Subject: Hand-launched FPV aircraft for our hire fleet

Hello,

We hire camera equipment to survey crews and film schools, and we need a fixed-wing FPV drone that one person can throw into the air. Our customers are often beginners. They land on rough grass, and they pick an aircraft up by a wing tip, so it must survive hanging from one. We would take 3,000 a year.

It must carry 0.18 kg in a steerable camera head that turns at least 70° to each side, 70° down and 25° up. The head must accept our 19 mm cameras: a body 35 mm long, a 14 mm lens that stands 23.5 mm out of it, and an M2 thread in each side, 4 mm behind the body's front. Our batteries are also fixed: 14.8 V, 5 Ah, 520 g, 145 × 50 × 35 mm. On one of them we need 0.4 hours of cruise at 150 W.

Loaded, it should weigh no more than 3.5 kg and still fly at 12 m/s, or people cannot throw it. It must take a 4 g pull-up, and full control movement at 20 m/s. It flies outdoors in dry weather.

Assembled, it has to stand in a bay 2.2 m wide and 1.7 m long. For the van it must come apart with hand tools into pieces no longer than 1.2 m. Our counter staff must be able to change a battery without taking the aircraft apart.

We know you as model aircraft makers who assemble by hand, and that you cannot lay up or cure composites yourselves. Please plan around that.

Regards,
Fleet manager

The designer's answer:

**What the throw, the van and the beginner ask for**

My nominal take-off mass is 2.5 kg, but the pieces add up to about 2.87 kg, an estimate still to be weighed. With the payload I work at 3.05 kg.

- Pull-up: half of 3.05 kg at 4 g is 60 N a wing. The wing's own weight relieves at least 5 N, so 55 N acts on the structure, 447 mm from the centreline.
- Full controls at 20 m/s: 20 N on the tailplane and 10 N on the fin.
- Launch: 30 N of static thrust.

**Where the propeller, camera and hand go**

1. **The motor sits high, on a tube ahead of the wing; the camera rides in a pod below.** On the pod's axis, 92 mm above the keel, the 152 mm blades would reach 60 mm below the ground. At 290 mm they clear the keel line by 138 mm. A pusher behind the wing would need two booms, each more than 152 mm off centre, or one low boom close to the grass. Here one high boom serves, and a hand on the pylon is some 300 mm behind the blades.

2. **It lands on a keel.** Wheels would catch in rough grass. The keel has a 0.5 mm ABS wear strip, 44 by 452 mm.

**A wing that flies slowly and comes apart**

3. **Span is 2.0 m, with 0.41 m² in the two panels.** At an assumed maximum lift coefficient of 1.2, √(2 × 29.9 / (1.225 × 0.41 × 1.2)) gives 10 m/s. Using the full 2.2 m would lower that by only 5%, and raise the root bending by about a tenth.

4. **Two panels slide on a carbon joiner.** A one-piece wing breaks the 1.2 m limit. The joiner is 11.85 mm outside and 10 mm inside. At the frame it carries 55 N × 426 mm = 23.4 N m, or 291 MPa. It enters each 13 × 12 mm main spar by 238 mm. A rear pin 87 mm behind it stops the panel turning.

5. **One M3 screw holds each panel.** It draws a plywood tongue to a nut plate in the wing. Hanging by a tip puts 30 N on about 600 mm² of glue there, or 0.05 MPa.

6. **The panels are hollow EPO foam with 4 mm skins.** Solid, they would hold about 7 litres, or 1.1 kg at 150 kg/m³. A separate lower cover lets spars and leads go in from below. The main spar is bought with 45° plies to resist wing twist.

**One boom for the whole tail**

7. **The boom is a 20 × 18 mm carbon tube.** The tail load gives 20 N × 864 mm = 17.3 N m at the last former, or 64 MPa. A 16 × 14 mm tube would have half the stiffness. The 45° plies resist the fin's 1.3 N m of twist.

8. **One M3 cross bolt locates the tail.** That twist puts 69 N on each 1 mm wall, or 23 MPa in bearing. Two formers 79 mm apart carry the boom, and the rear one takes 240 N. Two 6 mm carbon stays carry the tailplane behind the boom's end.

**A plywood frame inside a foam hull**

9. **Concentrated loads stay out of the foam.** Two 3 mm plywood sides, 36 mm apart, hold the tubes, joiner and pins, and hang the pod from their feet. Foam alone would have to bear the 240 N boom reaction; 6 mm plywood sees 2 MPa.

10. **Each side has a magnetic hatch.** Its 316 × 88 mm opening passes the battery sideways. A 15 mm lip stops the pack in front, and two straps hold it.

**Pointing the camera**

11. **A ball turns behind a clear PETG dome.** Payload and camera, 0.2 kg at 6.5 mm from the axis, need 0.05 N m at 4 g; the tilt servo is rated at 0.08 N m. Hung straight from the pan servo, the head would bend its shaft, so a 688 bearing takes the bending. The downward pull, about 10 N at 4 g, is shared by the bearing's press fit and the servo's screw.

**Power and control**

12. **A 950 rpm/V outrunner turns a 12 × 6 inch propeller directly.** It gives 0.43 N m at 10,500 rpm, and the propeller is rated for 15,000. Launch takes 700 W, or 47 A, from a 60 A controller. That is briefly above the motor's 45 A rating: its maker must confirm the overload, or the controller's limit must be set to 45 A. The motor's clamp is die-cast aluminium, bored to fit the tube.

13. **Every surface has its own 12 g servo.** The linkages gear down about 1.5 to 1, giving 0.12 N m at the hinge. An aileron or the elevator needs about 0.08 N m at 20 m/s, with an assumed hinge coefficient of 0.3.

**Leads that part where the aircraft parts**

Phase leads run through the pylon and motor tube, with 120 mm spare so the motor is plugged outside. Tail leads run through the boom. Wing leads are plugged while the panel stands 80 mm out on its joiner. The controller's fins sit in a window of the pod's crown, in the propeller's stream.

**Making 3,000 sets**

- Hull, wings and tail: steam-moulded foam. The hull is split on its mid-plane so that frame and seats are open.
- Frame, root ribs and formers: laser-cut plywood, tabbed so that hand assembly needs little measuring.
- End rings, collars, cap, servo boxes and ball: injection-moulded ABS. Gimbal base and saddle: glass-filled nylon.
- Dome: vacuum-formed PETG. Camera yoke: cut and bent aluminium.
- Servo board: FR4, etched and soldered.
- Carbon tubes, motor, servos, hinges and the other electronics: bought, so nothing is laid up or cured here.

**Building and servicing**

1. Glue the frame; fit shelf, tray, gimbal and motor tube.
2. Fit the electronics and leads, then close the two hull halves round them.
3. Fit skid, magnets and end rings.
4. Build the tail on its boom, slide it in and bolt it.
5. Fit joiner and wings, then dome, cap and motor.
6. Strap in the battery but leave it unplugged, and fit the propeller; only then plug the battery in from behind the blades, and shut the hatches. Plugging it in first would put hands on the propeller of a live motor.

For the van, unplug the battery first, so that no hand works beside a live motor. Then remove one screw from each wing, draw the wings off, parting their leads on the way, unplug the tail's leads, then reach the boom bolt through the rear wells in the hull's sides.

**Check against the brief**

- 3,000 a year: moulding and laser cutting suit it; the hours of hand assembly are not costed.
- Bay: met, 2.00 × 1.51 m in 2.2 × 1.7 m; on its narrow keel the aircraft leans on one wing tip.
- Longest piece: met, 1.05 m of 1.2 m for the tail; a wing panel with its pin is 0.99 m. A 2.5 mm hex key and a 5.5 mm nut driver part them.
- Mass: 3.05 kg loaded, to be weighed.
- Flying at 12 m/s: 10 m/s calculated, to be tested.
- Cruise: 150 W × 0.4 h = 60 Wh of the pack's 74 Wh; to be tested, with launch and electronics included.
- Head travel: met, 80° each side, 80° down, 30° up, for 70°, 70° and 25°.
- Payload: the tilt torque suffices only with the load's centre within 10 mm of the axis (0.08 N m / 7.85 N); the complete head is to be tested. Only the 19 mm camera has a fitted place, so another payload must fit inside the ball, on a mount still to be drawn.
- Battery and camera fit, and battery change: met; the pack's 145 × 35 mm side passes the 316 × 88 mm opening, and the ball seats the 35 mm body, 23.5 mm lens and M2 threads.
- 4 g, and full controls at 20 m/s: to be proof-loaded and flown.
- Hanging by a tip, and rough landings: to be tested.
- Dry outdoor use: suited; the cooling openings rule out rain.

**Weak spots still open**

- The balance point is far aft: an estimated 44% of the mean chord empty and 37% with payload. The battery is already at its front stop. The neutral point must be worked out before flight; if it lies too close, the nose needs ballast.
- Wing flutter is estimated at 40 m/s, so 30 m/s must never be exceeded. The foam's stiffness is unmeasured; the first wing needs a twist test before any dive. Beginners cannot be left to keep that limit, so the autopilot must be set to limit dives in every mode a hirer can select; steep descents are lost. The steepest angle it may allow is still to be found in flight, and no aircraft goes out on hire until the limit has been flown.
- Looking ahead, the camera has the propeller in the middle of its view from about 17° of upward tilt. The buyer, who asks for 25°, must say whether that will do; if not, the motor must rise about 25 mm. At full pan or full downward tilt, the collar can hide part of the picture; if the lens's angle shows this at 70° too, the ball must move forward.
- If it lands more than about 20° nose-up, the elevator's edge touches the ground before the tail fairing does. The fairing must reach about 45 mm lower, which also guards an elevator held fully down.

design.py (build123d, millimetres) builds the pieces and their assembly, and ends with product, the parts list, where each made piece names the folder of its shop programs. Its other words: bodies: what moves as one, the first standing still; joins: how the copies of a body hold; joints: a tree, each at 0 in the pose drawn; loops: pins that close a linkage; cables: drawn only; order: each copy with the way it comes from, and how far; show: about six seconds of the product at work; yearly: how many are made in a year; spec: the ratings, loads, sizes and flows of such a product; drives: what moves each axis; tools: tool points with their payload; balances: it walks, flies, swims or balances. Part 1 of 3:

FILE: design.py
"""Sky Observer: a pod-and-boom FPV aeroplane of EPO foam, carbon tube and plywood.

x runs along the port wing, y aft and z up; y = 0 is the middle of the pod.
"""

import functools
import math
from collections import namedtuple

from build123d import *


SPAN, LENGTH = 2000, 1511
NOSE_Y = -450
TAIL_Y = NOSE_Y + LENGTH
THRUST_Z = 290
GLUE = 0.1  # room for glue round a bonded piece
PLY, CUT_PLAY = 3, 0.25  # play of a tube in a laser-cut hole

# Pod
POD_Z, POD_R, POD_END = 92, 70, 240
POD_WALL = 6
SEAT_R = 58  # ledges for the hatches and seats for the ring formers
HATCH_Y, HATCH_Z, HATCH_GAP = 173, 51, 0.5
HATCH_LEDGE = (15, 7)  # how wide a hatch's rim bears at its ends and along its sides
HATCH_WALL, HATCH_RIBS, HATCH_RIB_PITCH = 3.2, 4, 64  # inside that rim it is hollow between ribs
NOTCH, NOTCH_Y, NOTCH_Z = (28, 15), 130, 42.5  # a fingertip goes through it and hooks behind the hatch
MAGNET_D, MAGNET_T, MAGNET_Y = 8, 3, 165.5
SKID_T, KEEL_R = 0.5, 12
KEEL = [(SKID_T, 44, 452), (14, 51, 464), (34, 76, 479)]  # z, width, length
BAND, BAND_WALL = 12, 1.3
COLLAR_H, WINDOW_R = 13, 61
EAR_W, EAR_T, EAR_SCREW = 12, 2, 6.5
DOME_R, DOME_Y, FLANGE_R, FLANGE_T = 59.3, -274, 66, 1.1
CAP_H = 40
DOME_CENTRE, DOME_DRAFT = -DOME_Y - POD_END - BAND - BAND_WALL, 3

# Pylon and centre body
PYLON_Y, PYLON_CHORD, PYLON_T, PYLON_BLEND = 13, 228, 58, 25
BODY = [(-140, 20), (-128, 27), (-105, 37), (-65, 47), (-10, 51), (50, 47), (110, 35), (155, 22), (184, 13)]  # y, radius
BODY_WALL = 5
INLET_D, INLET_Z = 7, 238
WELL_D, WELLS_Y = 14, (-2, 36)  # under the wing's root: an outlet for air, and the way to the boom's bolt
STUB = [(10, 10), (34, 4.5), (48, 1.3), (62, 0)]  # x, and how far the root fairing stands proud of the wing
ROOT_X = STUB[-1][0] + PLY

# Carbon tubes: outside, bore, ends
TUBE_D, TUBE_BORE, TUBE_Y = 32, 30, (-328, -40)
BOOM_D, BOOM_BORE, BOOM_Y = 20, 18, (14, 889)
BOOM_BOLT_Y, BOOM_BOLT_HOLE, BOOM_KEY = WELLS_Y[1], 3.1, 3
LINER_BORE, LINER_L, LINER_PROUD = 16, 8, 3  # rubber on the boom's cut edges; in front it also leads the boom into its formers
MAIN_SPAR_D, MAIN_SPAR_BORE, MAIN_SPAR_X = 13, 12, (ROOT_X - PLY, 660)
JOINER_D, JOINER_BORE, JOINER_X, JOINER_Y, JOINER_Z = MAIN_SPAR_BORE - 0.15, 10, 300, -25, 310  # ground to slide in the main spars
JOINER_PLAY, JOINER_STOP_L = 0.4, 8
SPAR_D, SPAR_BORE, SPAR_Y = 6, 5, JOINER_Y + (MAIN_SPAR_D + 6 + GLUE) / 2  # the outer spar laps the main spar by 120
SPAR = ((540, SPAR_Y, 309.5), (900, SPAR_Y, 314))
PIN_D, PIN_BORE, PIN_X, PIN_Y, PIN_Z = 6, 4, (12, 106), 62, 302
STAY_D, STAY_BORE, STAY_X, STAY_Y = 6, 5, 8.2, (851, 985)  # two stays on the boom's end carry the tailplane
STAY_Z = THRUST_Z + math.sqrt(((BOOM_D + STAY_D + GLUE) / 2) ** 2 - STAY_X**2)
ROD_D, ROD_BORE = 5, 4
FIN_ROD = ((-1, 735, 277), (-1, 827, 470))
TAIL_ROD_X, TAIL_ROD_Y, TAIL_ROD_Z = 235, 974, 307
TORQUE_D, TORQUE_BORE, TORQUE_X, TORQUE_AT = 3, 2, 225, (17, -1.5)  # the elevator's torque tube, behind and below its hinge line

# Flying surfaces, a row a section: place along the span, y and z of both edges, thickness, camber
TRAILING_EDGE = 3  # the thinnest edge that the beads fill
WING = [
    (ROOT_X, -100, 140, 305.5, 293, 26.5, 6),
    (380, -100, 140, 305.5, 293, 26.5, 6),
    (860, -78, 129, 312.5, 309.5, 20, 4),
    (910, -66, 125, 313.5, 311, 18, 3.5),
    (950, -45, 117, 315, 313, 15, 3),
    (976, -20, 105, 317, 316, 11.5, 2),
    (992, 8, 90, 319, 318.5, 7.5, 1),
    (SPAN / 2, 36, 72, 320.5, 320.5, 3.5, 0.5),
]
TAIL_Z, TAIL_SET = 307, 1.3  # height of the trailing edge; the incidence trims it for cruise
TAILPLANE = [
    (x, y0, y1, *(TAIL_Z + (TAIL_Y - y) * math.tan(math.radians(TAIL_SET)) for y in (y0, y1)), thick, 0)
    for x, y0, y1, thick in (
        (0, 846, TAIL_Y, 8),
        (25, 846, TAIL_Y, 8),
        (240, 892, TAIL_Y, 6.7),
        (254, 901, TAIL_Y - 1, 6.3),
        (263, 918, TAIL_Y - 4, 5),
        (268, 945, TAIL_Y - 12, 3),
    )
]
FIN_ROOT = THRUST_Z + BOOM_D / 2 + GLUE
FIN = [
    (FIN_ROOT, 656, 892, 0, 0, 11, 0),
    (538, 816, 943, 0, 0, 5.5, 0),
    (547, 827, 945, 0, 0, 5.1, 0),
    (553, 850, 946, 0, 0, 4.5, 0),
    (559, 888, 946, 0, 0, 3.6, 0),
    (564, 926, 944, 0, 0, 2.5, 0),
]
FIN_PLANE = Plane((0, 0, 0), x_dir=(0, 0, 1), z_dir=(-1, 0, 0))  # the fin is drawn lying down, starboard side up

# Inside of the wing
WING_WALL = 4
COVER_X, COVER_CHORD = (ROOT_X - 1, 910), (0.05, 0.68)
ROOM_X, ROOM_CHORD = (75, 905), (0.07, 0.66)
RIBS_X, RIB_T, WEB_WALL = (250, 365, 570, 680, 790), 4, 3.1
LEAD_Y, LEAD_Z, LEAD_HOLE = 14, 306, (12, 9)  # where the leads leave the root
LANE_Y, LANE_W = -6, 10  # their way through the ribs

# Wing lock: a tongue through the frame reaches into both wings, and is screwed to a nut plate in each
WING_SCREW_X, WING_SCREW_HOLE = 96, 8
TONGUE_X, TONGUE_Y, TONGUE_Z, TONGUE_W = WING_SCREW_X + 8, -6, 303, 14
NUT_PLATE_Z, NUT_PLATE_W = TONGUE_Z + PLY + 0.3, 18  # the tongue slides in with play, and the screw bends it up to the plate
BLIND_NUT_D, BLIND_FLANGE_D, BLIND_FLANGE_T = 4.2, 10, 0.8

# Tail fairing: y, half width, bottom, top, fullness of the lower half
FAIRING = [
    (642, 13, 276, 303, 2),
    (650, 15.5, 270, 305, 2),
    (675, 18, 268, 306.5, 2),
    (715, 19.5, 266, 307, 2),
    (760, 20, 261, 307, 1.7),
    (795, 20, 253.5, 307, 1.45),
    (817, 20, 249.5, 307, 1.4),
    (838, 20, 254.5, 307, 1.45),
    (865, 19.5, 263, 307, 1.7),
    (895, 18, 272, 307, 2),
    (910, 15, 280, 306, 2),
    (920, 9, 289, 303, 2),
]
FAIRING_WALL = 3.6
TAIL_FORMERS_Y, TAIL_FORMER_WEB, TAIL_SEAT_Z = (856, 882), 2.9, 297
TAIL_LEAD_Y, FIN_LEAD_Y = 908, (781, 829)  # where the tail's leads turn
ELEVATOR_PLUG_AT, RUDDER_PLUG_AT = (0, 933, 301), (-1.1, 807, 315)

# Control surfaces: x and y of both ends of the hinge line
FLAP_LINE, AILERON_LINE = ((88, 88), (328, 88)), ((386, 88), (846, 82))
ELEVATOR_LINE, RUDDER_LINE = ((-236, 1012), (236, 1012)), ((330, 858), (535, 902))
FLAP_X, AILERON_X, ELEVATOR_X, RUDDER_X = 148, 464, 30, 352  # where the horns stand along the span
HINGE_GAP, END_GAP, BEVEL, TOP_BEVEL = 0.7, 1.5, 34, 14
LEAF_W, LEAF_L, LEAF_T, KNUCKLE_D, SLIT, PAD_WALL = 11, 12, 0.8, 3, 1.1, 3.6  # each leaf is glued on both faces in a slit

# 12 g servo, from the foot of its spline, and its linkage
SERVO_ENDS, SERVO_W, SERVO_H, SERVO_BOSS = (-5.9, 17.8), 11.5, 24, 3.5
SERVO_MID = sum(SERVO_ENDS) / 2
LUG_SPAN, LUG_HOLES, LUG_Z, LUG_T = 32, 28, -8, 1.6
SPLINE_D, SPLINE_H, SPLINE_TEETH = 3.9, 3.3, 15
ARM_R, ARM_INNER_R, ARM_Z, ARM_T = 15, 11.5, 3.4, 1.8
HORN_HOLE, HORN_FOOT, HORN_TONGUE, HORN_T = (1, 16), (9, 26), (20.5, 25), 1.6
LINK, ROD_END, PUSHROD_THREAD = 60, 14.5, 11
CLEVIS_D, CLEVIS_L, FORK, CLEVIS_PIN = 4.6, 21, 13, 1.5
KEEPER_D, KEEPER_L, KEEPER_AT = 6, 3, 7.5
BOX_X, BOX_Y, BOX_WALL, LID_T = (-29, 10), 20, 1, 1.2
BOX_SCREWS = [(x, y) for x in (BOX_X[0] + 3.2, BOX_X[1] - 3.2) for y in (3.2 - BOX_Y, BOX_Y - 3.2)]

# Plywood frame
FRAME_X, FORMER_T, TAB = 18, 6, 16
TUBE_FORMERS_Y, BOOM_FORMERS_Y, RINGS_Y = (-89, TUBE_Y[1] - FORMER_T / 2), (28, 107), (-212, 14, 212)
RAIL_Z, RAIL_END, HALVING_Z = (132, 148), 218, 139
TRAY_Z, TRAY_W, SHELF_Z, SHELF_W = 56, 64, 103, 56
STRAPS_Y, STRAP_W, STRAP_T = (-146, -90), 20, 1.2
LIP_W, LIP_H = 30, 15  # the front former's lip stops a pack of any height
TRAY_WINDOWS = [(-183, 42), (-118, 28), (-35, 76)]  # y, length
SPINE_W, SPINE_Y = 28, RINGS_Y[1] + 8  # behind the middle former the tray bears only power module and transmitter

# Motor, mount and propeller
MOTOR_D, MOTOR_L, MOTOR_Y, SHAFT_D, SHAFT_L = 35, 42, -346, 5, 22
BELL_BOSS_D, BELL_BOSS_L = 19, 7
MOTOR_HOLES = [(-9.5, 0), (9.5, 0), (0, -12.5), (0, 12.5)]  # the 19 and 25 pattern of a 35 mm outrunner
VENT_HOLES = [(x, y) for x in (-7.5, 7.5) for y in (-7.5, 7.5)]
LEAD_SLOT_X, LEAD_SLOT_W, LEAD_SLOT_L = -13, 12.4, 17  # the motor's leads leave its base sideways and enter the tube here
MOUNT_FLANGE_D, MOUNT_FLANGE_T, MOUNT_D, MOUNT_L = 42, 4, 37.6, 48
MOUNT_LUG_W, MOUNT_LUG_R, MOUNT_LUG_L, MOUNT_GAP, MOUNT_SLIT = 13, 26, 42, 3, 1.5
MOUNT_SCREW_R, MOUNT_SCREWS = 22, (-24, -36)
SLIT_SAW_D, SLIT_SAW_AT = 50, (-38, -26)  # the saw's centre where the slit ends
COLLET_Z, COLLET_CONE, COLLET_HEAD_D, COLLET_L, COLLET_BORE, COLLET_SLIT, COLLET_SLIT_L = 50, 9, 11, 35, 16, 0.8, 13
ADAPTER_D, WASHER_Z, HUB_Z, HUB_T, HUB_D = 8, 51.5, 66, 9, 18
WASHER_D, WASHER_RIM = 18, 7
NUT_D, NUT_L, NUT_BARREL, NUT_OGIVE, NUT_TIP = 16.5, 29, 9, 31, 0.8
NUT_THREAD, NUT_DRILLED, NUT_CROSS_Z = 12, 15, 20
PROP_D, PROP_PITCH, PROP_ANGLE, BLADE_Z, BLADE_LEAD, BLADE_SWEEP = 304.8, 152.4, 137, 4, 4.4, 0.04
BLADE = [(5, 11, 5.4), (20, 11.5, 5), (40, 13.5, 4.1), (65, 19, 3.2), (90, 24, 2.8), (115, 25, 2.4), (134, 21, 2), (146, 13, 1.6), (PROP_D / 2, 5, 1.2)]  # radius, chord, thickness

# Camera ball and its gimbal
BALL_Y, BALL_R, BALL_WALL, BALL_SLOT, BALL_SLOT_ANGLES = -268, 48, 1.3, 6, (50, 220)
PAN_Z, TILT_X, YOKE_T, YOKE_Y, YOKE_FOOT, PIVOT_D = 39, 35, 2.28, (-12, 24), -10, 4
YOKE_X, YOKE_Z = TILT_X + LUG_Z, PAN_Z + LUG_Z
CAMERA_W, CAMERA_ENDS, CAMERA_Y, LENS_D, BALL_SCREW = 19, (-24, 11), -20, 14, (6, -36)  # the camera's body lies across both axes
BEARING_BORE, BEARING_D, BEARING_W, BEARING_Z = 8, 16, 5, PAN_Z + 0.3  # a 688
SADDLE_X, SADDLE_TOP, SADDLE_WALL = 13, 41, 1.6
BASE_Z, BASE_T, BASE_SCREW = 49.5, 2.5, (9, 43)

# Electrics: size and middle of each unit
BATTERY = (50, 145, 35)
BATTERY_Y = RINGS_Y[0] + PLY / 2 + BATTERY[1] / 2  # it butts against the front former
ESC, ESC_Y, ESC_Z = (32, 70, 14), -159, 147  # its fins lie in a window of the pod's crown, in the propeller's stream
TIE_W, TIE_T, ESC_TIES_Y = 3.6, 1, (ESC_Y - 20, ESC_Y + 20)
SOCKET, SOCKET_DEPTH, WING_PLUG_AT, WING_PLUG_PITCH = (10, 3.8, 20), 9, (30, 36, 303.5), 4.5
BULLET_D, BULLET_PIN, BULLET_L = 4.5, (3.5, 7), (10, 14)
PHASE_D, PHASE_PITCH, MOTOR_PLUGS_Y, ESC_PLUGS_Y, ESC_PLUGS_Z = 3.2, 5, -275, -135, 130
COIL_R, COIL_PITCH, COIL_Y, COIL_TURNS = 16, 46, -228, 3  # spare lead in the motor tube; the radius is that of the coil's corners
AUTOPILOT, AUTOPILOT_Y, PAD_T = (36, 36, 8), -108, 3
RECEIVER, RECEIVER_Y = (22, 36, 9), -170
SENSOR, SENSOR_Y = (26, 40, 12), 71
VIDEO, VIDEO_Y, VIDEO_TIE_Y = (26, 36, 8), 140, 146
GPS, GPS_AT = (22, 22, 8), (0, 0, 331.5)
BOARD, BOARD_Y, BOARD_HOLES, SPACER = (44, 64, 1.6), -36, (36, 56), 3
BOARD_Z = SHELF_Z + PLY + SPACER
HEADER_X, PIN_PITCH, HEADERS, HEADER_H = 8, 2.54, 9, 2.5
PLUG_W, PLUG_T, PLUG_H = 7.9, 2.6, 14
SIGNAL_X, SUPPLY_AT, SUPPLY_PITCH, SUPPLY_H = -13, (-5, 27), 5, 10

X, Y, Z = Vector(1, 0, 0), Vector(0, 1, 0), Vector(0, 0, 1)
CUT, KEEP = Mode.SUBTRACT, Mode.INTERSECT
BASED = (Align.CENTER, Align.CENTER, Align.MIN)
HUNG = (Align.CENTER, Align.CENTER, Align.MAX)


# ---------------------------------------------------------------- plain bodies


def placed(at, x_dir, z_dir):
    return Location(Plane(at, x_dir=x_dir, z_dir=z_dir))


def across(y, z=0):
    """A sketch plane square to the line of flight, facing forward."""
    return Plane((0, y, z), x_dir=X, z_dir=-Y)


def block(x0, x1, y0, y1, z0, z1):
    return Solid.make_box(x1 - x0, y1 - y0, z1 - z0, Plane((x0, y0, z0)))


def rod(d, start, end):
    way = Vector(end) - Vector(start)
    return Solid.make_cylinder(d / 2, way.length, Plane(start, z_dir=way))


def drafted(d, start, end, draft=0.6):
    """A boss or core pin, d across at start, that widens toward end."""
    way = Vector(end) - Vector(start)
    return Solid.make_cone(d / 2, d / 2 + way.length * math.tan(math.radians(draft)), way.length, Plane(start, z_dir=way))


def groove(d, start, end, way, depth=40):
    """A round-bottomed channel for a rod, open toward way."""
    along = Vector(end) - Vector(start)
    with BuildPart() as channel:
        with BuildSketch(Plane(start, x_dir=way - along * (way.dot(along) / along.dot(along)), z_dir=along)):
            with Locations((depth / 2, 0)):
                SlotCenterToCenter(depth, d)
        extrude(amount=along.length)
    return channel.part


def pod_bore(r, y0, y1):
    return Solid.make_cylinder(r, y1 - y0, Plane((0, y0, POD_Z), x_dir=-X, z_dir=Y))


def spline_outline(d=SPLINE_D):
    """The 15-tooth, 3.9 mm spline of a micro servo."""
    return [Vector(d / 2 - 0.2 * (k % 2), 0).rotate(Axis.Z, 180 * k / SPLINE_TEETH) for k in range(2 * SPLINE_TEETH)]


def spline_socket(place):
    return Solid.extrude(place * Face(Wire.make_polygon(spline_outline())), Plane(place).z_dir * SPLINE_H)


# ---------------------------------------------------------------- aerofoils


def station(rows, x):
    """The row that lies at x."""
    a, b = next(((a, b) for a, b in zip(rows, rows[1:]) if abs(x) <= b[0]), rows[-2:])
    share = (abs(x) - a[0]) / (b[0] - a[0])
    return (x, *(p + share * (q - p) for p, q in zip(a[1:], b[1:])))


def foil_point(row, f, side, edge=TRAILING_EDGE):
    """The point at the share f of the chord on the upper (1) or lower (-1) side of a NACA four-digit section."""
    x, y0, y1, z0, z1, thick, camber = row
    half = 5 * thick * (0.2969 * math.sqrt(f) - 0.126 * f - 0.3516 * f**2 + 0.2843 * f**3 - 0.1036 * f**4) + edge / 2 * f
    half = max(half, edge / 2 * min(1, 10 * math.sqrt(f)))  # a thin section's nose is as blunt as its trailing edge
    bow = camber * (1 - ((f - 0.4) / (0.4 if f < 0.4 else 0.6)) ** 2)
    return Vector(x, y0 + f * (y1 - y0), z0 + f * (z1 - z0) + bow + side * half)


def skin_point(rows, x, y, side):
    row = station(rows, x)
    return foil_point(row, (y - row[1]) / (row[2] - row[1]), side)


def curve(points):
    return Edge.make_spline(points, parameters=list(range(len(points))))


def foil(row, edge=TRAILING_EDGE):
    points = [foil_point(row, (k / 10) ** 2, math.copysign(1, k), edge) for k in range(-10, 11)]
    return Face(Wire([curve(points), Edge.make_line(points[-1], points[0])]))


def panel(rows, straight):
    """A flying surface: straight-tapered through its first rows, then a rounded tip."""
    with BuildPart() as skin:
        loft([foil(row) for row in rows[:straight]], ruled=True)
        loft([foil(row) for row in rows[straight - 1 :]])
    return skin.part


def under_skin(stations, chord, side, wall):
    """All that lies below one side of the wing, wall inside it, between two shares of the chord."""
    sections = []
    for x in stations:
        top = [foil_point(station(WING, x), chord[0] + (chord[1] - chord[0]) * (k / 8) ** 1.5, side) - Z * side * wall for k in range(9)]
        corners = [top[-1], Vector(x, top[-1].Y, THRUST_Z - 30), Vector(x, top[0].Y, THRUST_Z - 30), top[0]]
        sections.append(Face(Wire([curve(top), *(Edge.make_line(p, q) for p, q in zip(corners, corners[1:]))])))
    with BuildPart() as room:
        loft(sections, ruled=True)
    return room.part


# ---------------------------------------------------------------- hinge lines and linkages

Hinge = namedtuple("Hinge", "rows ends frame leaves")
Linkage = namedtuple("Linkage", "hinge span aft out horn shaft arm_pin horn_pin")


def hinge_line(rows, line, shares, droop=0):
    """A hinge line half way between the skins: x of its frame runs along it, y aft; a hinge sits at each share of its length."""
    a, b = ((skin_point(rows, x, y, 1) + skin_point(rows, x, y, -1)) / 2 for x, y in line)
    span = (b - a).normalized()
    frame, up = Plane(a, x_dir=span, z_dir=span.cross(Y.rotate(Axis.X, -droop))), span.cross(Y).normalized()
    return Hinge(rows, (line[0][0], line[1][0]), frame, [Plane(a + (b - a) * share, x_dir=up.cross(span), z_dir=up) for share in shares])


def linkage(hinge, x, side, sunk, arm_r=ARM_R):
    """Servo, rod and horn on the upper (1) or lower (-1) side; sunk is how deep the servo's shaft lies under the skin."""
    span, aft, out = hinge.frame.x_dir, hinge.frame.y_dir, hinge.frame.z_dir * side
    at = hinge.frame.origin + span * ((x - hinge.frame.origin.X) / span.X)
    height = lambda v: (skin_point(hinge.rows, (at + aft * v).X, (at + aft * v).Y, side) - at).dot(out)
    horn = at + out * (min(height(v) for v in HORN_FOOT) - 0.3)
    horn_pin = horn + aft * HORN_HOLE[0] + out * HORN_HOLE[1]
    rise = height(-LINK - SERVO_MID) - sunk + arm_r - (horn_pin - at).dot(out)
    arm_pin = horn_pin + out * rise - aft * math.sqrt(LINK**2 - rise**2)
    return Linkage(at, span, aft, out, horn, arm_pin - out * arm_r, arm_pin, horn_pin)


def starboard(v):
    return Vector(-v.X, v.Y, v.Z)


def stood_up(v):
    return FIN_PLANE.from_local_coords(v)


def servo_place(link):
    return placed(link.shaft - link.span * ARM_Z, -link.aft, link.span)


def box_place(link):
    return placed(link.shaft - link.aft * SERVO_MID, link.span, link.out)


def horn_place(link):
    return placed(link.horn, link.aft, link.out)


FLAP, AILERON = hinge_line(WING, FLAP_LINE, (0.12, 0.88), droop=1.5), hinge_line(WING, AILERON_LINE, (0.08, 0.5, 0.92), droop=1)
ELEVATOR, RUDDER = hinge_line(TAILPLANE, ELEVATOR_LINE, (0.08, 0.36, 0.64, 0.92)), hinge_line(FIN, RUDDER_LINE, (0.22, 0.85))
FLAP_LINK, AILERON_LINK = (linkage(h, x, -1, SERVO_W / 2 + LID_T) for h, x in ((FLAP, FLAP_X), (AILERON, AILERON_X)))
ELEVATOR_LINK, RUDDER_LINK = (linkage(h, x, 1, sunk, ARM_INNER_R) for h, x, sunk in ((ELEVATOR, ELEVATOR_X, 4.2), (RUDDER, RUDDER_X, 1.1)))
TORQUE_TUBE = [Vector(way * TORQUE_X, ELEVATOR.frame.origin.Y + TORQUE_AT[0], ELEVATOR.frame.origin.Z + TORQUE_AT[1]) for way in (-1, 1)]


def behind_hinge(hinge, profile, gap):
    """A prism along the hinge, between its two ends."""
    with BuildPart() as prism:
        with BuildSketch(Plane(hinge.frame.origin, x_dir=hinge.frame.y_dir, z_dir=hinge.frame.x_dir)):
            Polygon(*profile, align=None)
        extrude(amount=SPAN / 2, both=True)
        add(block(hinge.ends[0] - gap, hinge.ends[1] + gap, -LENGTH, LENGTH, -LENGTH, LENGTH), mode=KEEP)
    return prism.part


def hinge_bay(hinge):
    return behind_hinge(hinge, [(-HINGE_GAP, -30), (90, -30), (90, 10), (-HINGE_GAP, 10)], END_GAP)


def leaf_slit(leaf, fore=0, aft=0):
    """The slit for both leaves of a hinge, which slide into it along the line of flight; a slide's blade runs on fore or aft."""
    cos, sin = abs(leaf.x_dir.Y), abs(leaf.y_dir.Y)
    deep, w = LEAF_L * cos + LEAF_W / 2 * sin + GLUE, LEAF_W / 2 * cos + LEAF_L * sin + GLUE
    return placed(leaf.origin, Y, leaf.z_dir) * block(-deep - fore, deep + aft, -w, w, -SLIT / 2, SLIT / 2)


def leaf_seats(hinge):
    w, knuckle = LEAF_W / 2 + GLUE, KNUCKLE_D / 2 + 0.4
    return [seat for leaf in hinge.leaves for seat in (leaf_slit(leaf), leaf.location * block(-knuckle, knuckle, -w, w, -20, 20))]


def hinge_pads(hinge):
    """The thin tail swells a little round each hinge, to leave a wall that the beads fill on both sides of its slit"""
    half = SLIT / 2 + PAD_WALL
    return [placed(leaf.origin, Y, leaf.z_dir) * block(-LEAF_L - 2, LEAF_L + 2, -LEAF_W / 2 - 4, LEAF_W / 2 + 4, -half, half) for leaf in hinge.leaves]


def control_surface(skin, hinge, link):
    """What lies behind a hinge line, bevelled so that it can swing, with seats for hinges and horn."""
    under, over = (math.tan(math.radians(angle)) for angle in (BEVEL, TOP_BEVEL))
    nose = [(HINGE_GAP + 30 * under, -30), (90, -30), (90, 10), (HINGE_GAP + 10 * over, 10), (HINGE_GAP, 0)]
    with BuildPart() as surface:
        add(skin)
        add(behind_hinge(hinge, nose, 0), mode=KEEP)
        add(leaf_seats(hinge), mode=CUT)
        with Locations(horn_place(link)):
            add(block(HORN_FOOT[0] - 0.2, HORN_FOOT[1] + 0.2, -6.2, 6.2, 0, 5), mode=CUT)
            add(block(HORN_TONGUE[0] - GLUE, HORN_TONGUE[1] + GLUE, -HORN_T / 2 - GLUE, HORN_T / 2 + GLUE, -2.6, 0), mode=CUT)
    return surface.part


def servo_pocket(link):
    """The room of a servo that is glued straight into the foam, with its lugs and its arm."""
    w, mid = SERVO_W / 2, -SERVO_MID
    frame = placed(link.shaft - link.span * ARM_Z, link.aft, link.span)
    rooms = (
        block(-SERVO_ENDS[1] - GLUE, -SERVO_ENDS[0] + GLUE, -w, 20, -SERVO_H - GLUE, 0),
        block(mid - LUG_SPAN / 2 - 0.3, mid + LUG_SPAN / 2 + 0.3, -w, 20, LUG_Z - 0.7, LUG_Z + LUG_T + 0.7),
        block(-7, 7, -w, 20, 0, ARM_Z + 3.2),
    )
    return [frame * room for room in rooms]


# ---------------------------------------------------------------- wing


@functools.cache
def wing_skin():
    return panel(WING, 3)


def box_room(link):
    return box_place(link) * block(BOX_X[0] - GLUE, BOX_X[1] + GLUE, -BOX_Y - GLUE, BOX_Y + GLUE, -SERVO_W / 2 - BOX_WALL, 20)


def along_spar(x):
    return Vector(x, JOINER_Y, JOINER_Z)


def cover_room(gap):
    """The spar cover's share of the wing: its lower skin."""
    return under_skin((COVER_X[0], WING[1][0], WING[2][0], COVER_X[1] - gap), (COVER_CHORD[0] + gap / 240, COVER_CHORD[1] - gap / 240), -1, WING_WALL)


@functools.cache
def make_port_wing():
    main, outer, plate = MAIN_SPAR_D / 2 + WEB_WALL, SPAR_D / 2 + WEB_WALL, NUT_PLATE_W / 2 + GLUE
    with BuildPart() as room:  # the hollow between ribs, spar webs and the pads of rear pin and nut plate
        add(under_skin((ROOM_X[0], WING[1][0], WING[2][0], ROOM_X[1]), ROOM_CHORD, 1, WING_WALL))
        add([block(x - RIB_T / 2, x + RIB_T / 2, -150, 150, 0, 400) for x in (*RIBS_X, FLAP_X - 10, AILERON_X - 10)], mode=CUT)
        add(block(0, MAIN_SPAR_X[1] + 5, JOINER_Y - main, JOINER_Y + main, JOINER_Z - 1, 400), mode=CUT)
        add(block(SPAR[0][0] - 5, SPAN, SPAR_Y - outer, SPAR_Y + outer, 0, 400), mode=CUT)
        add(block(0, PIN_X[1] + 5, PIN_Y - 8, PIN_Y + 8, 0, 400), mode=CUT)
        add(block(0, TONGUE_X + 1, JOINER_Y, TONGUE_Y + plate, NUT_PLATE_Z + PLY, 400), mode=CUT)
    with BuildPart() as wing:
        add(wing_skin())
        add([hinge_bay(FLAP), hinge_bay(AILERON), *leaf_seats(FLAP), *leaf_seats(AILERON)], mode=CUT)
        add(room.part, mode=CUT)
        add(cover_room(0), mode=CUT)
        add([box_room(FLAP_LINK), box_room(AILERON_LINK)], mode=CUT)
        add(groove(MAIN_SPAR_D + GLUE, along_spar(0), along_spar(MAIN_SPAR_X[1] + 1), -Z), mode=CUT)
        add(groove(SPAR_D + GLUE, *SPAR, -Z), mode=CUT)
        add(block(SPAR[0][0] - 6, MAIN_SPAR_X[1] + 1, JOINER_Y, SPAR_Y, 0, JOINER_Z + 2), mode=CUT)  # the lap, which is filled with glue
        add(groove(PIN_D + GLUE, (0, PIN_Y, PIN_Z), (PIN_X[1], PIN_Y, PIN_Z), -Z), mode=CUT)
        add(groove(LANE_W, (TONGUE_X + 5, LANE_Y, LEAD_Z), (AILERON_X - 40, LANE_Y, LEAD_Z), -Z), mode=CUT)
        add(groove(LEAD_HOLE[0], (0, LEAD_Y, LEAD_Z), (ROOM_X[0] + 1, LEAD_Y, LEAD_Z), -Z), mode=CUT)
        add(block(0, TONGUE_X + 2, TONGUE_Y - plate, TONGUE_Y + plate, 0, NUT_PLATE_Z + PLY + GLUE), mode=CUT)
        add(rod(BLIND_FLANGE_D + 1, (WING_SCREW_X, TONGUE_Y, NUT_PLATE_Z), (WING_SCREW_X, TONGUE_Y, NUT_PLATE_Z + PLY + 3)), mode=CUT)
    return wing.part


@functools.cache
def make_port_spar_cover():
    with BuildPart() as cover:
        add(wing_skin())
        add(cover_room(0.4), mode=KEEP)
        add([box_room(FLAP_LINK), box_room(AILERON_LINK)], mode=CUT)
        add(rod(MAIN_SPAR_D + GLUE, along_spar(0), along_spar(MAIN_SPAR_X[1] + 1)), mode=CUT)
        add(block(0, PIN_X[1], PIN_Y - PIN_D / 2, PIN_Y + PIN_D / 2, PIN_Z - PIN_D / 2 - GLUE, 400), mode=CUT)
        add(rod(WING_SCREW_HOLE, (WING_SCREW_X, TONGUE_Y, 0), (WING_SCREW_X, TONGUE_Y, TONGUE_Z)), mode=CUT)
    return cover.part


@functools.cache
def make_port_flap():
    return control_surface(wing_skin(), FLAP, FLAP_LINK)


@functools.cache
def make_port_aileron():
    return control_surface(wing_skin(), AILERON, AILERON_LINK)


def make_starboard_wing():
    return mirror(make_port_wing(), about=Plane.YZ)


def make_starboard_spar_cover():
    return mirror(make_port_spar_cover(), about=Plane.YZ)


def make_starboard_flap():
    return mirror(make_port_flap(), about=Plane.YZ)


def make_starboard_aileron():
    return mirror(make_port_aileron(), about=Plane.YZ)


def make_root_rib():
    with BuildPart() as rib:
        with BuildSketch():
            add(Plane.YZ.offset(ROOT_X).to_local_coords(foil(WING[0])))
            with Locations((JOINER_Y, JOINER_Z)):
                Circle((MAIN_SPAR_D + CUT_PLAY) / 2, mode=CUT)
            with Locations((PIN_Y, PIN_Z)):
                Circle((PIN_D + CUT_PLAY) / 2, mode=CUT)
            with Locations((LEAD_Y, LEAD_Z)):
                SlotOverall(*LEAD_HOLE, mode=CUT)
            with Locations((TONGUE_Y, NUT_PLATE_Z + PLY / 2)):
                Rectangle(NUT_PLATE_W + 2 * GLUE, PLY + 2 * GLUE, mode=CUT)
            with Locations((TONGUE_Y, TONGUE_Z + PLY / 2)):
                Rectangle(TONGUE_W + 1, PLY + 1, mode=CUT)
            with Locations((-60, 306.5), (39, 303.7)):
                SlotOverall(28, 12, mode=CUT)
        extrude(amount=PLY, dir=Z)
    return rib.part


def make_wing_tongue():
    with BuildPart() as tongue:
        with BuildSketch():
            SlotOverall(2 * TONGUE_X, TONGUE_W)
            with GridLocations(2 * WING_SCREW_X, 0, 2, 1):
                Circle(1.7, mode=CUT)
        extrude(amount=PLY)
    return tongue.part


def make_nut_plate():
    """Glued through the root rib and under a pad of the wing; its origin is the screw's axis."""
    with BuildPart() as plate:
        with BuildSketch():
            with Locations((TONGUE_X - WING_SCREW_X, 0)):
                Rectangle(TONGUE_X - ROOT_X + PLY, NUT_PLATE_W, align=(Align.MAX, Align.CENTER))
            Circle((BLIND_NUT_D + GLUE) / 2, mode=CUT)
        extrude(amount=PLY)
    return plate.part


# ---------------------------------------------------------------- tail


@functools.cache
def tailplane_skin():
    with BuildPart() as skin:
        add(panel(TAILPLANE, 3))
        mirror(about=Plane.YZ)
        add(hinge_pads(ELEVATOR))
    return skin.part


@functools.cache
def fin_skin():
    with BuildPart() as skin:
        add([panel(FIN, 2), *hinge_pads(RUDDER)])
    return skin.part


def tailplane_root():
    """The middle of the tailplane, which the fin is cut to."""
    return Solid.extrude(foil(station(TAILPLANE, -TAILPLANE[1][0])), X * 2 * TAILPLANE[1][0])


def stay_ends(way):
    return [Vector(way * STAY_X, y, STAY_Z) for y in STAY_Y]


def tail_former_room(y):
    half = STAY_X + STAY_D / 2 + TAIL_FORMER_WEB + GLUE
    return block(-half, half, y - PLY / 2 - GLUE, y + PLY / 2 + GLUE, THRUST_Z, STAY_Z + half - STAY_X)


def elevator_lead_room():
    """From the servo's foot down to its plug, which lies between the stays."""
    y = ELEVATOR_LINK.shaft.Y
    return block(-6, 3, y - 20, y + 10, 0, ELEVATOR_LINK.shaft.Z + 0.8) + block(0, STAY_X + STAY_D / 2, y - SERVO_ENDS[1], y - SERVO_ENDS[0], 0, ELEVATOR_LINK.shaft.Z - SERVO_W / 2)


@functools.cache
def make_tailplane():
    middle, servo = station(TAILPLANE, 0)[3] - 1.5, ELEVATOR_LINK.shaft
    with BuildPart() as plane:
        add(tailplane_skin())
        add([hinge_bay(ELEVATOR), *leaf_seats(ELEVATOR)], mode=CUT)
        with BuildSketch(Plane((0, STAY_Y[0], TAIL_SEAT_Z))):  # a pad that is glued over both stays and both formers
            RectangleRounded(36.5, 44, 3, align=(Align.CENTER, Align.MIN))
            RectangleRounded(31, STAY_Y[1] - STAY_Y[0] + 4.5, 3, align=(Align.CENTER, Align.MIN))
        extrude(amount=middle - TAIL_SEAT_Z)
        with BuildSketch(Plane((0, servo.Y - SERVO_MID, servo.Z - SERVO_W / 2 - PAD_WALL))):  # the floor of the servo's pocket
            RectangleRounded(ELEVATOR_X + 7, LUG_SPAN + 8, 4, align=(Align.MIN, Align.CENTER))
        extrude(amount=SERVO_W / 2 + PAD_WALL)
        add([groove(STAY_D + GLUE, fore - Y, aft + Y * GLUE, -Z) for fore, aft in map(stay_ends, (1, -1))], mode=CUT)
        add(block(-STAY_X, STAY_X, STAY_Y[0] - 1, STAY_Y[1] + GLUE, 0, STAY_Z + STAY_D / 2 - 0.2), mode=CUT)
        add([tail_former_room(y) for y in TAIL_FORMERS_Y], mode=CUT)
        add([*servo_pocket(ELEVATOR_LINK), elevator_lead_room()], mode=CUT)
        add(groove(ROD_D + GLUE, (-TAIL_ROD_X, TAIL_ROD_Y, TAIL_ROD_Z), (TAIL_ROD_X, TAIL_ROD_Y, TAIL_ROD_Z), -Z), mode=CUT)
    return plane.part


@functools.cache
def make_elevator():
    with BuildPart() as elevator:
        add(control_surface(tailplane_skin(), ELEVATOR, ELEVATOR_LINK))
        add(groove(TORQUE_D + GLUE, *TORQUE_TUBE, -Z), mode=CUT)
    return elevator.part


@functools.cache
def make_fin():
    lying = FIN_PLANE.location.inverse()
    lead, plug = RUDDER_LINK.shaft - RUDDER_LINK.span * (ARM_Z + SERVO_H - 2), FIN_PLANE.to_local_coords(Vector(RUDDER_PLUG_AT))
    (fore, aft), floor, half = FIN_LEAD_Y, plug.Z - SOCKET[1] / 2, SOCKET[0] / 2 + GLUE
    with BuildPart() as fin:
        add(fin_skin())
        add([hinge_bay(RUDDER), *leaf_seats(RUDDER), *servo_pocket(RUDDER_LINK)], mode=CUT)
        add([lying * tailplane_root(), block(0, TAILPLANE[0][3], TAILPLANE[0][1] - GLUE, LENGTH, -20, 20)], mode=CUT)
        add(groove(ROD_D + GLUE, *(FIN_PLANE.to_local_coords(Vector(p)) for p in FIN_ROD), Z), mode=CUT)
        add(block(plug.X, lead.X + 4, fore - 2, fore + 7, floor, 20), mode=CUT)  # the servo's lead, its plug, and the lead on to the boom
        add(block(plug.X - half, plug.X + half, fore - 2, aft + 2, floor, 20), mode=CUT)
        add([block(0, plug.X, aft - 2, aft + 2, floor, 20), block(0, FIN_ROOT + 4, aft - 2, LENGTH, -20, 20)], mode=CUT)
    return fin.part


@functools.cache
def make_rudder():
    return control_surface(fin_skin(), RUDDER, RUDDER_LINK)


def fairing_body(rows):
    sections = []
    for y, half, low, high, full in rows:
        points, waist = [], max(THRUST_Z + 2, (low + high) / 2)
        for k in range(16):
            c, s = math.cos(k * math.pi / 8), math.sin(k * math.pi / 8)
            power, reach = (2 / 2.6, high) if s > 0 else (2 / full, low)
            points.append(Vector(half * math.copysign(abs(c) ** power, c), y, waist + (reach - waist) * abs(s) ** power))
        sections.append(Face(Wire([Edge.make_spline(points[8:] + points[:8], periodic=True, parameters=list(range(17)))])))
    with BuildPart() as body:
        loft(sections)
    return body.part


@functools.cache
def fairing_room():
    """What the core of a fairing half forms: seats for boom, fin, tailplane and their frame, and the hollow."""
    with BuildPart() as room:
        add(fairing_body([(y, half - FAIRING_WALL, low + 6, FIN_ROOT + 1, full) for y, half, low, _, full in FAIRING[2:9]]))
        add(rod(BOOM_D + GLUE, (0, 600, THRUST_Z), (0, BOOM_Y[1] + LINER_PROUD + 1, THRUST_Z)))
        add([rod(BOOM_D + 2 * (TAIL_FORMER_WEB + 2 * GLUE), (0, y - 2, THRUST_Z), (0, y + 2, THRUST_Z)) for y in TAIL_FORMERS_Y])
        add([tail_former_room(y) for y in TAIL_FORMERS_Y])
        add(block(-8, 8, BOOM_Y[1], TAIL_LEAD_Y + 2, THRUST_Z - 3, 400))
        add(block(-30, 30, STAY_Y[0] - 3 * GLUE, LENGTH, TAIL_SEAT_Z - GLUE, 400))
        add(FIN_PLANE.location * Solid.extrude(foil(station(FIN, FIN_ROOT)).translate(-X * BOOM_D / 2), X * 30))
    return room.part


@functools.cache
def make_port_tail_fairing():
    with BuildPart() as half:
        add(fairing_body(FAIRING))
        add(fairing_room(), mode=CUT)
        split(bisect_by=Plane.YZ)
    return half.part


def make_starboard_tail_fairing():
    return mirror(make_port_tail_fairing(), about=Plane.YZ)


def make_tail_former():
    """Binds both stays to the boom; its key in the boom's slot sets the tailplane level."""
    high = STAY_Z - THRUST_Z
    with BuildPart() as former:
        with BuildSketch():
            Circle(BOOM_D / 2 + TAIL_FORMER_WEB)
            with Locations((0, high)):
                SlotCenterToCenter(2 * STAY_X, STAY_D + 2 * TAIL_FORMER_WEB)
                SlotCenterToCenter(2 * STAY_X, STAY_D + CUT_PLAY, mode=CUT)
            Circle((BOOM_D + CUT_PLAY) / 2, mode=CUT)
            with Locations(*(Vector(way * STAY_X, high).normalized() * BOOM_D / 2 for way in (1, -1))):
                Circle(2.4, mode=CUT)  # takes off the feather edge between boom and stay
            with Locations((0, -BOOM_D / 2)):
                Rectangle(BOOM_KEY, 3)
        extrude(amount=PLY)
    return former.part


# ---------------------------------------------------------------- fuselage


def pylon(wall=0):
    with BuildPart() as strut:
        with BuildSketch(Plane.XY.offset(POD_Z)):
            with BuildLine():
                turns = [k * math.pi / 12 for k in range(24)]
                Spline([(-(PYLON_T / 2 - wall) * math.cos(a) * (1 - 0.15 * math.sin(a)), PYLON_Y + (PYLON_CHORD / 2 - 2 * wall) * math.sin(a)) for a in turns], periodic=True)
            make_face()
        extrude(amount=THRUST_Z - POD_Z, dir=Z)
    return strut.part


def centre_body(rows, wall=0):
    with BuildPart() as body:
        with BuildSketch(Plane.XY.offset(THRUST_Z)):
            with BuildLine():
                line = Spline([(wall - r, y) for y, r in rows])
                Polyline(line @ 1, (0, rows[-1][0]), (0, rows[0][0]), line @ 0)
            make_face()
        revolve(axis=Axis((0, 0, THRUST_Z), Y))
    return body.part


def hatch_prism(y_gap, z_gap):
    """The outline of a hatch, smaller by the gaps, drawn out through the port side."""
    with BuildPart() as prism:
        with BuildSketch(Plane.YZ):
            with Locations((0, POD_Z)):
                RectangleRounded(2 * (HATCH_Y - y_gap), 2 * (HATCH_Z - z_gap), 7 - min(z_gap, 2))
        extrude(amount=POD_R + 5)
    return prism.part


def magnet_pockets():
    x = POD_R - POD_WALL
    return [rod(MAGNET_D + GLUE, (x - MAGNET_T, y, POD_Z), (x + MAGNET_T, y, POD_Z)) for y in (-MAGNET_Y, MAGNET_Y)]


def finger_notch(y, rim=0):
    with BuildPart() as notch:
        with BuildSketch(Plane.YZ.offset(26)):
            with Locations((y, NOTCH_Z)):
                RectangleRounded(*(size + 2 * rim for size in NOTCH), 5 + rim)
        extrude(amount=POD_R)
    return notch.part


def lead_in(d, mouth, way, flare=2):
    """A cone at the mouth of a hole in foam that a tube is pushed into."""
    return Solid.make_cone(d / 2 + flare, d / 2, 4, Plane(mouth, z_dir=way))


@functools.cache
def fuselage_skin():
    """The outside of the port half."""
    root = WING[0]
    with BuildPart() as skin:
        add([pod_bore(POD_R, -POD_END, POD_END), pylon(), centre_body(BODY)])
        for low, high in ((POD_Z + POD_R - 15, POD_Z + POD_R + 1), (THRUST_Z - 60, THRUST_Z - 15)):
            fillet([e for e in skin.edges() if low < e.bounding_box().min.Z and e.bounding_box().max.Z < high and e.bounding_box().size.X > 1], PYLON_BLEND)
        loft([foil((x, root[1] - proud, root[2] + 2 * proud, *root[3:5], root[5] + 2 * proud, root[6])) for x, proud in STUB])
        for z, width, length in KEEL:
            with BuildSketch(Plane.XY.offset(z)):
                RectangleRounded(width, length, KEEL_R)
        loft()
        add(pod_bore(POD_R - BAND_WALL - 0.2, -POD_END - BAND, POD_END + BAND))
        split(bisect_by=Plane.YZ)
        add(hatch_prism(0, 0) - pod_bore(POD_R - POD_WALL, -POD_END, POD_END), mode=CUT)
        for y in (-HATCH_Y, HATCH_Y):  # the hatch's seam runs on over the top
            add(block(0, POD_R, y - 0.6, y + 0.6, POD_Z + HATCH_Z - 6, POD_Z + POD_R + 1) - pod_bore(POD_R - 0.8, -POD_END, POD_END), mode=CUT)
        add(magnet_pockets(), mode=CUT)
        add([rod(WELL_D, (FRAME_X + PLY, y, THRUST_Z), (ROOT_X, y, THRUST_Z)) for y in WELLS_Y], mode=CUT)
        add([lead_in(d, (STUB[-1][0], y, z), -X) for d, y, z in ((PIN_D, PIN_Y, PIN_Z), (JOINER_D, JOINER_Y, JOINER_Z))], mode=CUT)
        for way in (-1, 1):  # notches for the end rings' pads
            add(block(0, POD_R, *sorted((way * POD_END, way * (POD_END + BAND))), POD_Z - EAR_W / 2 - 2, POD_Z + EAR_W / 2 + 2), mode=CUT)
    return skin.part


def side_plate_outline():
    low, high = RAIL_Z
    fore = [(-RAIL_END, low), (-RAIL_END, high), (-68, high), (-50, 166), (-50, 254), (-98, 270), (-98, 312), (-36, 323), (-14, 323)]
    aft = [(72, 311), (116, 303), (116, 277), (52, 262), (52, 166), (70, high), (RAIL_END, high), (RAIL_END, low)]
    return (fore + aft)[::-1]

@functools.cache
def fuselage_room():
    """What the core of the port half forms: bays, ledges and the seats of frame and tubes."""
    reach = POD_END + BAND + 5
    with BuildPart() as ledges:
        add(hatch_prism(-5, -8))
        add(block(0, 31, -reach, reach, 0, 200), mode=CUT)
        add([block(0, POD_R, y - 5, y + 5, 0, 200) for y in RINGS_Y])
        add(pod_bore(SEAT_R, -reach, reach), mode=CUT)
    with BuildPart() as room:
        add(pod_bore(POD_R - POD_WALL, -reach, reach))
        with BuildSketch(across(RINGS_Y[2] - 5)):  # the trough in the keel
            Polygon((-17, 6), (17, 6), (26, 38), (-26, 38), align=None)
        extrude(amount=RINGS_Y[2] - RINGS_Y[0] - 10)
        add(ledges.part, mode=CUT)
        add(hatch_prism(*HATCH_LEDGE) & pod_bore(POD_R - POD_WALL, -reach, reach))
        add([pylon(BODY_WALL), centre_body(BODY[2:-1], BODY_WALL + 0.5)])
        add(block(-POD_R, POD_R, GPS_AT[1] - 16, GPS_AT[1] + 16, GPS_AT[2] - 5, 400), mode=CUT)
        add(Pos(GPS_AT) * block(0, GPS[0] / 2 + GLUE, -GPS[1] / 2 - GLUE, GPS[1] / 2 + GLUE, 0, 15))  # the satellite receiver's pocket, open to the sky
        add(Pos(GPS_AT) * block(0, 4.5, -4, 5, -10, 0))
        with BuildSketch(Plane.YZ):
            Polygon(*side_plate_outline(), align=None)
            offset(amount=2 * GLUE, kind=Kind.INTERSECTION)
        extrude(amount=FRAME_X + PLY + GLUE)
        with BuildSketch(Plane.YZ):  # the wing's plugs are drawn out through this opening, and stowed behind it
            with Locations((LEAD_Y + 8, LEAD_Z - 0.25)):
                RectangleRounded(34, 11, 2)
            with Locations((TONGUE_Y, TONGUE_Z + PLY / 2)):
                Rectangle(TONGUE_W + 4 * GLUE, PLY + 4 * GLUE)
        extrude(amount=STUB[-1][0])
        with BuildSketch(Plane.XY.offset(ESC_Z)):  # the window for the speed controller's fins
            with Locations((0, ESC_Y)):
                Rectangle(ESC[0] + 2 * TIE_T + 0.4, ESC[1] + 2)
        extrude(amount=ESC[2] + 5)
        add(rod(TUBE_D + GLUE, (0, BODY[0][0] - 5, THRUST_Z), (0, TUBE_Y[1], THRUST_Z)))
        add(rod(TUBE_D + 3, (0, BODY[0][0] - 5, THRUST_Z), (0, BODY[0][0] + 3, THRUST_Z)))
        add([rod(BOOM_D + CUT_PLAY, (0, BOOM_Y[0], THRUST_Z), (0, BODY[-1][0] + 5, THRUST_Z)), lead_in(BOOM_D, (0, BODY[-1][0], THRUST_Z), -Y, flare=1)])
        add(rod(JOINER_D + 3 * GLUE, along_spar(0), along_spar(STUB[-1][0])))
        add(rod(PIN_D + 3 * GLUE, (0, PIN_Y, PIN_Z), (STUB[-1][0], PIN_Y, PIN_Z)))
        add(rod(INLET_D, (0, BODY[0][0] + 25, INLET_Z), (0, 0, INLET_Z)))
        split(bisect_by=Plane.YZ)
    return room.part


@functools.cache
def fuselage_half():
    with BuildPart() as half:
        add(fuselage_skin())
        add(fuselage_room(), mode=CUT)
    return half.part


def make_port_fuselage():
    with BuildPart() as half:
        add(fuselage_half())
        add(finger_notch(NOTCH_Y), mode=CUT)
    return half.part


def make_starboard_fuselage():
    """The same hatch serves this side turned end for end, so its notch lies forward."""
    with BuildPart() as half:
        add(fuselage_half())
        add(finger_notch(-NOTCH_Y), mode=CUT)
    return mirror(half.part, about=Plane.YZ)


def make_hatch():
    with BuildPart() as hollow:  # between the ribs; the rim keeps its full wall on the ledge, at the magnets and round the notch
        add(pod_bore(POD_R - HATCH_WALL, -POD_END, POD_END))
        add(hatch_prism(*HATCH_LEDGE), mode=KEEP)
        add(finger_notch(NOTCH_Y, rim=RIB_T), mode=CUT)
        with BuildSketch(Plane.YZ) as ribs:
            with Locations((0, POD_Z)), GridLocations(HATCH_RIB_PITCH, 0, HATCH_RIBS, 1):
                Rectangle(RIB_T, 2 * HATCH_Z)
        extrude(amount=POD_R, mode=CUT)
    with BuildPart() as bore:  # the ribs are deepest in their middle
        add(pod_bore(POD_R - POD_WALL, -POD_END, POD_END))
        extrude(Plane.YZ.offset(SEAT_R) * ribs.sketch_local, amount=POD_R - SEAT_R, mode=CUT)
    with BuildPart() as hatch:
        add(pod_bore(POD_R, -POD_END, POD_END))
        add([bore.part, hollow.part], mode=CUT)
        add(hatch_prism(HATCH_GAP, HATCH_GAP), mode=KEEP)
        add([*magnet_pockets(), finger_notch(NOTCH_Y)], mode=CUT)
    return hatch.part


def make_skid():
    with BuildPart() as skid:
        with BuildSketch():
            RectangleRounded(*KEEL[0][1:], KEEL_R)
        extrude(amount=SKID_T)
    return skid.part


def ear_hole(d, way):
    z = BAND + BAND_WALL - EAR_SCREW
    return rod(d, (way * (POD_R - 8), 0, z), (way * (POD_R + 40), 0, z))


def make_end_ring():
    """A band over the end of the pod that binds both halves and seats the dome or the cap."""
    top, flat = BAND + BAND_WALL, POD_R - EAR_T
    with BuildPart() as ring:
        with BuildSketch(Plane.XZ):
            Polygon((POD_R - BAND_WALL, 0), (POD_R, 0), (POD_R - 0.15, top), (WINDOW_R - 2, top), (WINDOW_R - 2, BAND), (POD_R - BAND_WALL - 0.15, BAND), align=None)
        revolve(axis=Axis.Z)
        for way in (-1, 1):
            with BuildSketch(Plane.XY.offset(BAND)):  # the pad that the collar's screw bites in
                with Locations((way * (flat - 1.9), 0)):
                    Rectangle(5.4, EAR_W + 3.4)
            extrude(amount=-BAND + 0.5, taper=0.6)
            with BuildSketch(Plane.XY.offset(top)):
                with Locations((way * (flat + 2.9), 0)):
                    Rectangle(6, EAR_W + 0.7)
            extrude(amount=-top + 1.5, taper=0.6, mode=CUT)
            add(ear_hole(1.8, way), mode=CUT)
    return ring.part


def make_collar():
    """The rounded lip that traps the flange of dome or cap, drawn on the end ring; two ears reach back over the ring."""
    z0 = BAND + BAND_WALL
    z1, r = z0 + COLLAR_H, POD_R - 0.15
    with BuildPart() as collar:
        with BuildSketch(Plane.XZ):
            with BuildLine():
                Polyline((WINDOW_R + 1.6, z1), (WINDOW_R + 0.15, z1), (WINDOW_R, z0 + FLANGE_T), (WINDOW_R + 1.2, z0 + FLANGE_T), (WINDOW_R + 1.4, z1 - 1.4))
                RadiusArc((WINDOW_R + 1.4, z1 - 1.4), (r - 1.3, z0 + 3), 11)
                Polyline((r - 1.3, z0 + 3), (r - 1.25, z0), (r, z0), (r - 0.05, z0 + 3))
                RadiusArc((r - 0.05, z0 + 3), (WINDOW_R + 1.6, z1), -11.5)
            make_face()
        revolve(axis=Axis.Z)
        for way in (-1, 1):
            with BuildSketch(Plane.XY.offset(z0)):
                with Locations((way * (POD_R - EAR_T / 2 - 0.2), 0)):
                    Rectangle(EAR_T - 0.3, EAR_W)
            extrude(amount=-z0 + 2, taper=0.6)
            add(ear_hole(2.4, way), mode=CUT)
    return collar.part


def dome_waist(r):
    """Where the half ball meets its skirt, which has 3 degrees of draft."""
    return Vector(r, 0).rotate(Axis.Z, DOME_DRAFT) + Y * DOME_CENTRE


def dome_line(r, z):
    """From the axis over the crown, and down the skirt to the height z."""
    waist = dome_waist(r)
    return [RadiusArc((0, DOME_CENTRE + r), waist, r), Line(waist, (waist.X + (waist.Y - z) * math.tan(math.radians(DOME_DRAFT)), z))]


def make_dome():
    with BuildPart() as dome:
        with BuildSketch(Plane.XZ):
            with BuildLine():
                outside, inside = dome_line(DOME_R, FLANGE_T), dome_line(DOME_R - FLANGE_T, 0)
                Polyline(outside[1] @ 1, (FLANGE_R, FLANGE_T), (FLANGE_R, 0), inside[1] @ 1)
                Line(outside[0] @ 0, inside[0] @ 0)
            make_face()
        revolve(axis=Axis.Z)
    return dome.part


def cap_shape(wall):
    """A dished end of elliptical section."""
    r, high = WINDOW_R - 0.6 - wall, CAP_H - wall
    with BuildPart() as shape:
        with BuildSketch(Plane.XZ):
            with BuildLine():
                Spline([(r * math.cos(a), (high + 2) * math.sin(a) - 2) for a in (k * math.pi / 16 for k in range(9))], tangents=(Y, -X))
                Polyline((0, high), (0, -2), (r, -2))
            make_face()
        revolve(axis=Axis.Z)
        split(bisect_by=Plane.XY)
    return shape.part


def make_rear_cap():
    with BuildPart() as cap:
        add(cap_shape(0))
        Cylinder(FLANGE_R, FLANGE_T, align=BASED)
        add(cap_shape(FLANGE_T + 0.1), mode=CUT)
        with BuildSketch():  # outlets for the cooling air
            with GridLocations(0, 10, 1, 4):
                SlotOverall(34, 4)
        extrude(amount=CAP_H, mode=CUT)
    return cap.part


# ---------------------------------------------------------------- plywood frame


def make_side_plate():
    """Carries the tubes and the wing at its head, and hangs the pod from its foot."""
    with BuildPart() as plate:
        with BuildSketch():
            Polygon(*side_plate_outline(), align=None)
            with Locations(*((y, THRUST_Z) for y in (*TUBE_FORMERS_Y, *BOOM_FORMERS_Y))):
                Rectangle(FORMER_T + 2 * GLUE, TAB + 2 * GLUE, mode=CUT)
            with Locations(*((y, HALVING_Z) for y in RINGS_Y)):
                Rectangle(PLY + 2 * GLUE, 20, align=(Align.CENTER, Align.MAX), mode=CUT)
            with Locations((JOINER_Y, JOINER_Z)):
                Circle((JOINER_D + CUT_PLAY) / 2, mode=CUT)
            with Locations((PIN_Y, PIN_Z)):
                Circle((PIN_D + CUT_PLAY) / 2, mode=CUT)
            with Locations((TONGUE_Y, TONGUE_Z + PLY / 2)):
                Rectangle(TONGUE_W + 2 * GLUE, PLY + 2 * GLUE, mode=CUT)
            with Locations((BOOM_BOLT_Y, THRUST_Z)):
                Circle(BOOM_BOLT_HOLE / 2, mode=CUT)
            with Locations((ESC_Y, ESC_Z)):
                Rectangle(TAB + 2 * GLUE, 2 * PLY, mode=CUT)
            with Locations((2, 212)):
                RectangleRounded(72, 104, 20, mode=CUT)
            with Locations((-66, THRUST_Z), (66, THRUST_Z - 7), (WELLS_Y[0], THRUST_Z - 4)):
                SlotOverall(26, 16, mode=CUT)
        extrude(amount=PLY)
    return plate.part


def tube_former(d, height):
    with BuildPart() as former:
        with BuildSketch():
            RectangleRounded(2 * FRAME_X, height, 2)
            Rectangle(2 * (FRAME_X + PLY), TAB)
            Circle((d + CUT_PLAY) / 2, mode=CUT)
        extrude(amount=FORMER_T / 2, both=True)
    return former.part


def make_tube_former():
    return tube_former(TUBE_D, 44)


def make_boom_former():
    return tube_former(BOOM_D, 30)


def make_tube_stop():
    """Behind the last tube former: the motor tube butts on it, and its narrower bore keeps the leads off the carbon's edge."""
    return tube(2 * FRAME_X - 1, TUBE_BORE - 4, PLY)


def pod_former(front):
    """Three bars bear tray, shelf and rails. The front former is the stouter: it stops the battery and carries the gimbal."""
    tray, shelf, rails = TRAY_Z - POD_Z, SHELF_Z - POD_Z, HALVING_Z - POD_Z
    web, bar = (8, 14) if front else (6.5, 8)
    with BuildPart() as ring:
        with BuildSketch():
            Circle(SEAT_R - GLUE)
            Circle(SEAT_R - web, mode=CUT)
            with Locations((0, tray), (0, shelf)):
                Rectangle(2 * SEAT_R, bar, align=(Align.CENTER, Align.MAX))
            with Locations((0, rails - 2 - bar / 2)):
                Rectangle(2 * SEAT_R, 20, align=(Align.CENTER, Align.MIN))
            Circle(SEAT_R - GLUE, mode=KEEP)
            with Locations((0, shelf)):
                Rectangle(TAB, 2 * PLY)
            with Locations((0, tray)):
                Rectangle(*((LIP_W, PLY + LIP_H) if front else (TAB, PLY)), align=(Align.CENTER, Align.MIN))
            with Locations(*((way * (FRAME_X + PLY / 2), rails) for way in (-1, 1))):
                Rectangle(PLY + 2 * GLUE, 20, align=(Align.CENTER, Align.MIN), mode=CUT)
            if front:
                with Locations(*((way * BASE_SCREW[0], BASE_SCREW[1]) for way in (-1, 1))):
                    Circle(1.7, mode=CUT)
            else:
                with Locations((0, rails + 3)):  # the battery's leads pass here
                    Rectangle(2 * FRAME_X - 5, 20, align=(Align.CENTER, Align.MIN), mode=CUT)
        extrude(amount=PLY / 2, both=True)
    return ring.part


def make_front_former():
    return pod_former(front=True)


def make_ring_former():
    return pod_former(front=False)


def make_battery_tray():
    with BuildPart() as tray:
        with BuildSketch() as outline:
            with Locations((0, -RAIL_END)):
                RectangleRounded(TRAY_W, RAIL_END + SPINE_Y, 4, align=(Align.CENTER, Align.MIN))
            RectangleRounded(SPINE_W, 2 * RAIL_END, 4)
            fillet([v for v in outline.vertices() if abs(v.Y - SPINE_Y) < GLUE and abs(v.X) < SPINE_W / 2 + GLUE], 8)
            for y, tab in zip(RINGS_Y, (LIP_W, TAB, TAB)):
                with Locations((0, y)):
                    Rectangle(tab + 2 * GLUE, PLY + 2 * GLUE, mode=CUT)
            with Locations(*((way * (BATTERY[0] / 2 + 1.2), y) for way in (-1, 1) for y in STRAPS_Y)):
                Rectangle(3, STRAP_W + 2, mode=CUT)
            with Locations(*((way * (VIDEO[0] / 2 + 1), VIDEO_TIE_Y) for way in (-1, 1))):
                Rectangle(2.4, TIE_W + 1.4, mode=CUT)
            for y, length in TRAY_WINDOWS:
                with Locations((0, y)):
                    RectangleRounded(38, length, 8, mode=CUT)
        extrude(amount=PLY)
    return tray.part


def make_controller_bridge():
    """Lies in notches of both rails; two cable ties hold the speed controller on it."""
    with BuildPart() as bridge:
        with BuildSketch():
            RectangleRounded(ESC[0], ESC_TIES_Y[1] - ESC_TIES_Y[0] + 12, 3)
            Rectangle(2 * (FRAME_X + PLY), TAB)
            RectangleRounded(ESC[0] - 14, ESC_TIES_Y[1] - ESC_TIES_Y[0] - 8, 5, mode=CUT)
        extrude(amount=PLY)
    return bridge.part


def board_holes():
    return [(x * BOARD_HOLES[0] / 2, y * BOARD_HOLES[1] / 2) for x in (-1, 1) for y in (-1, 1)]
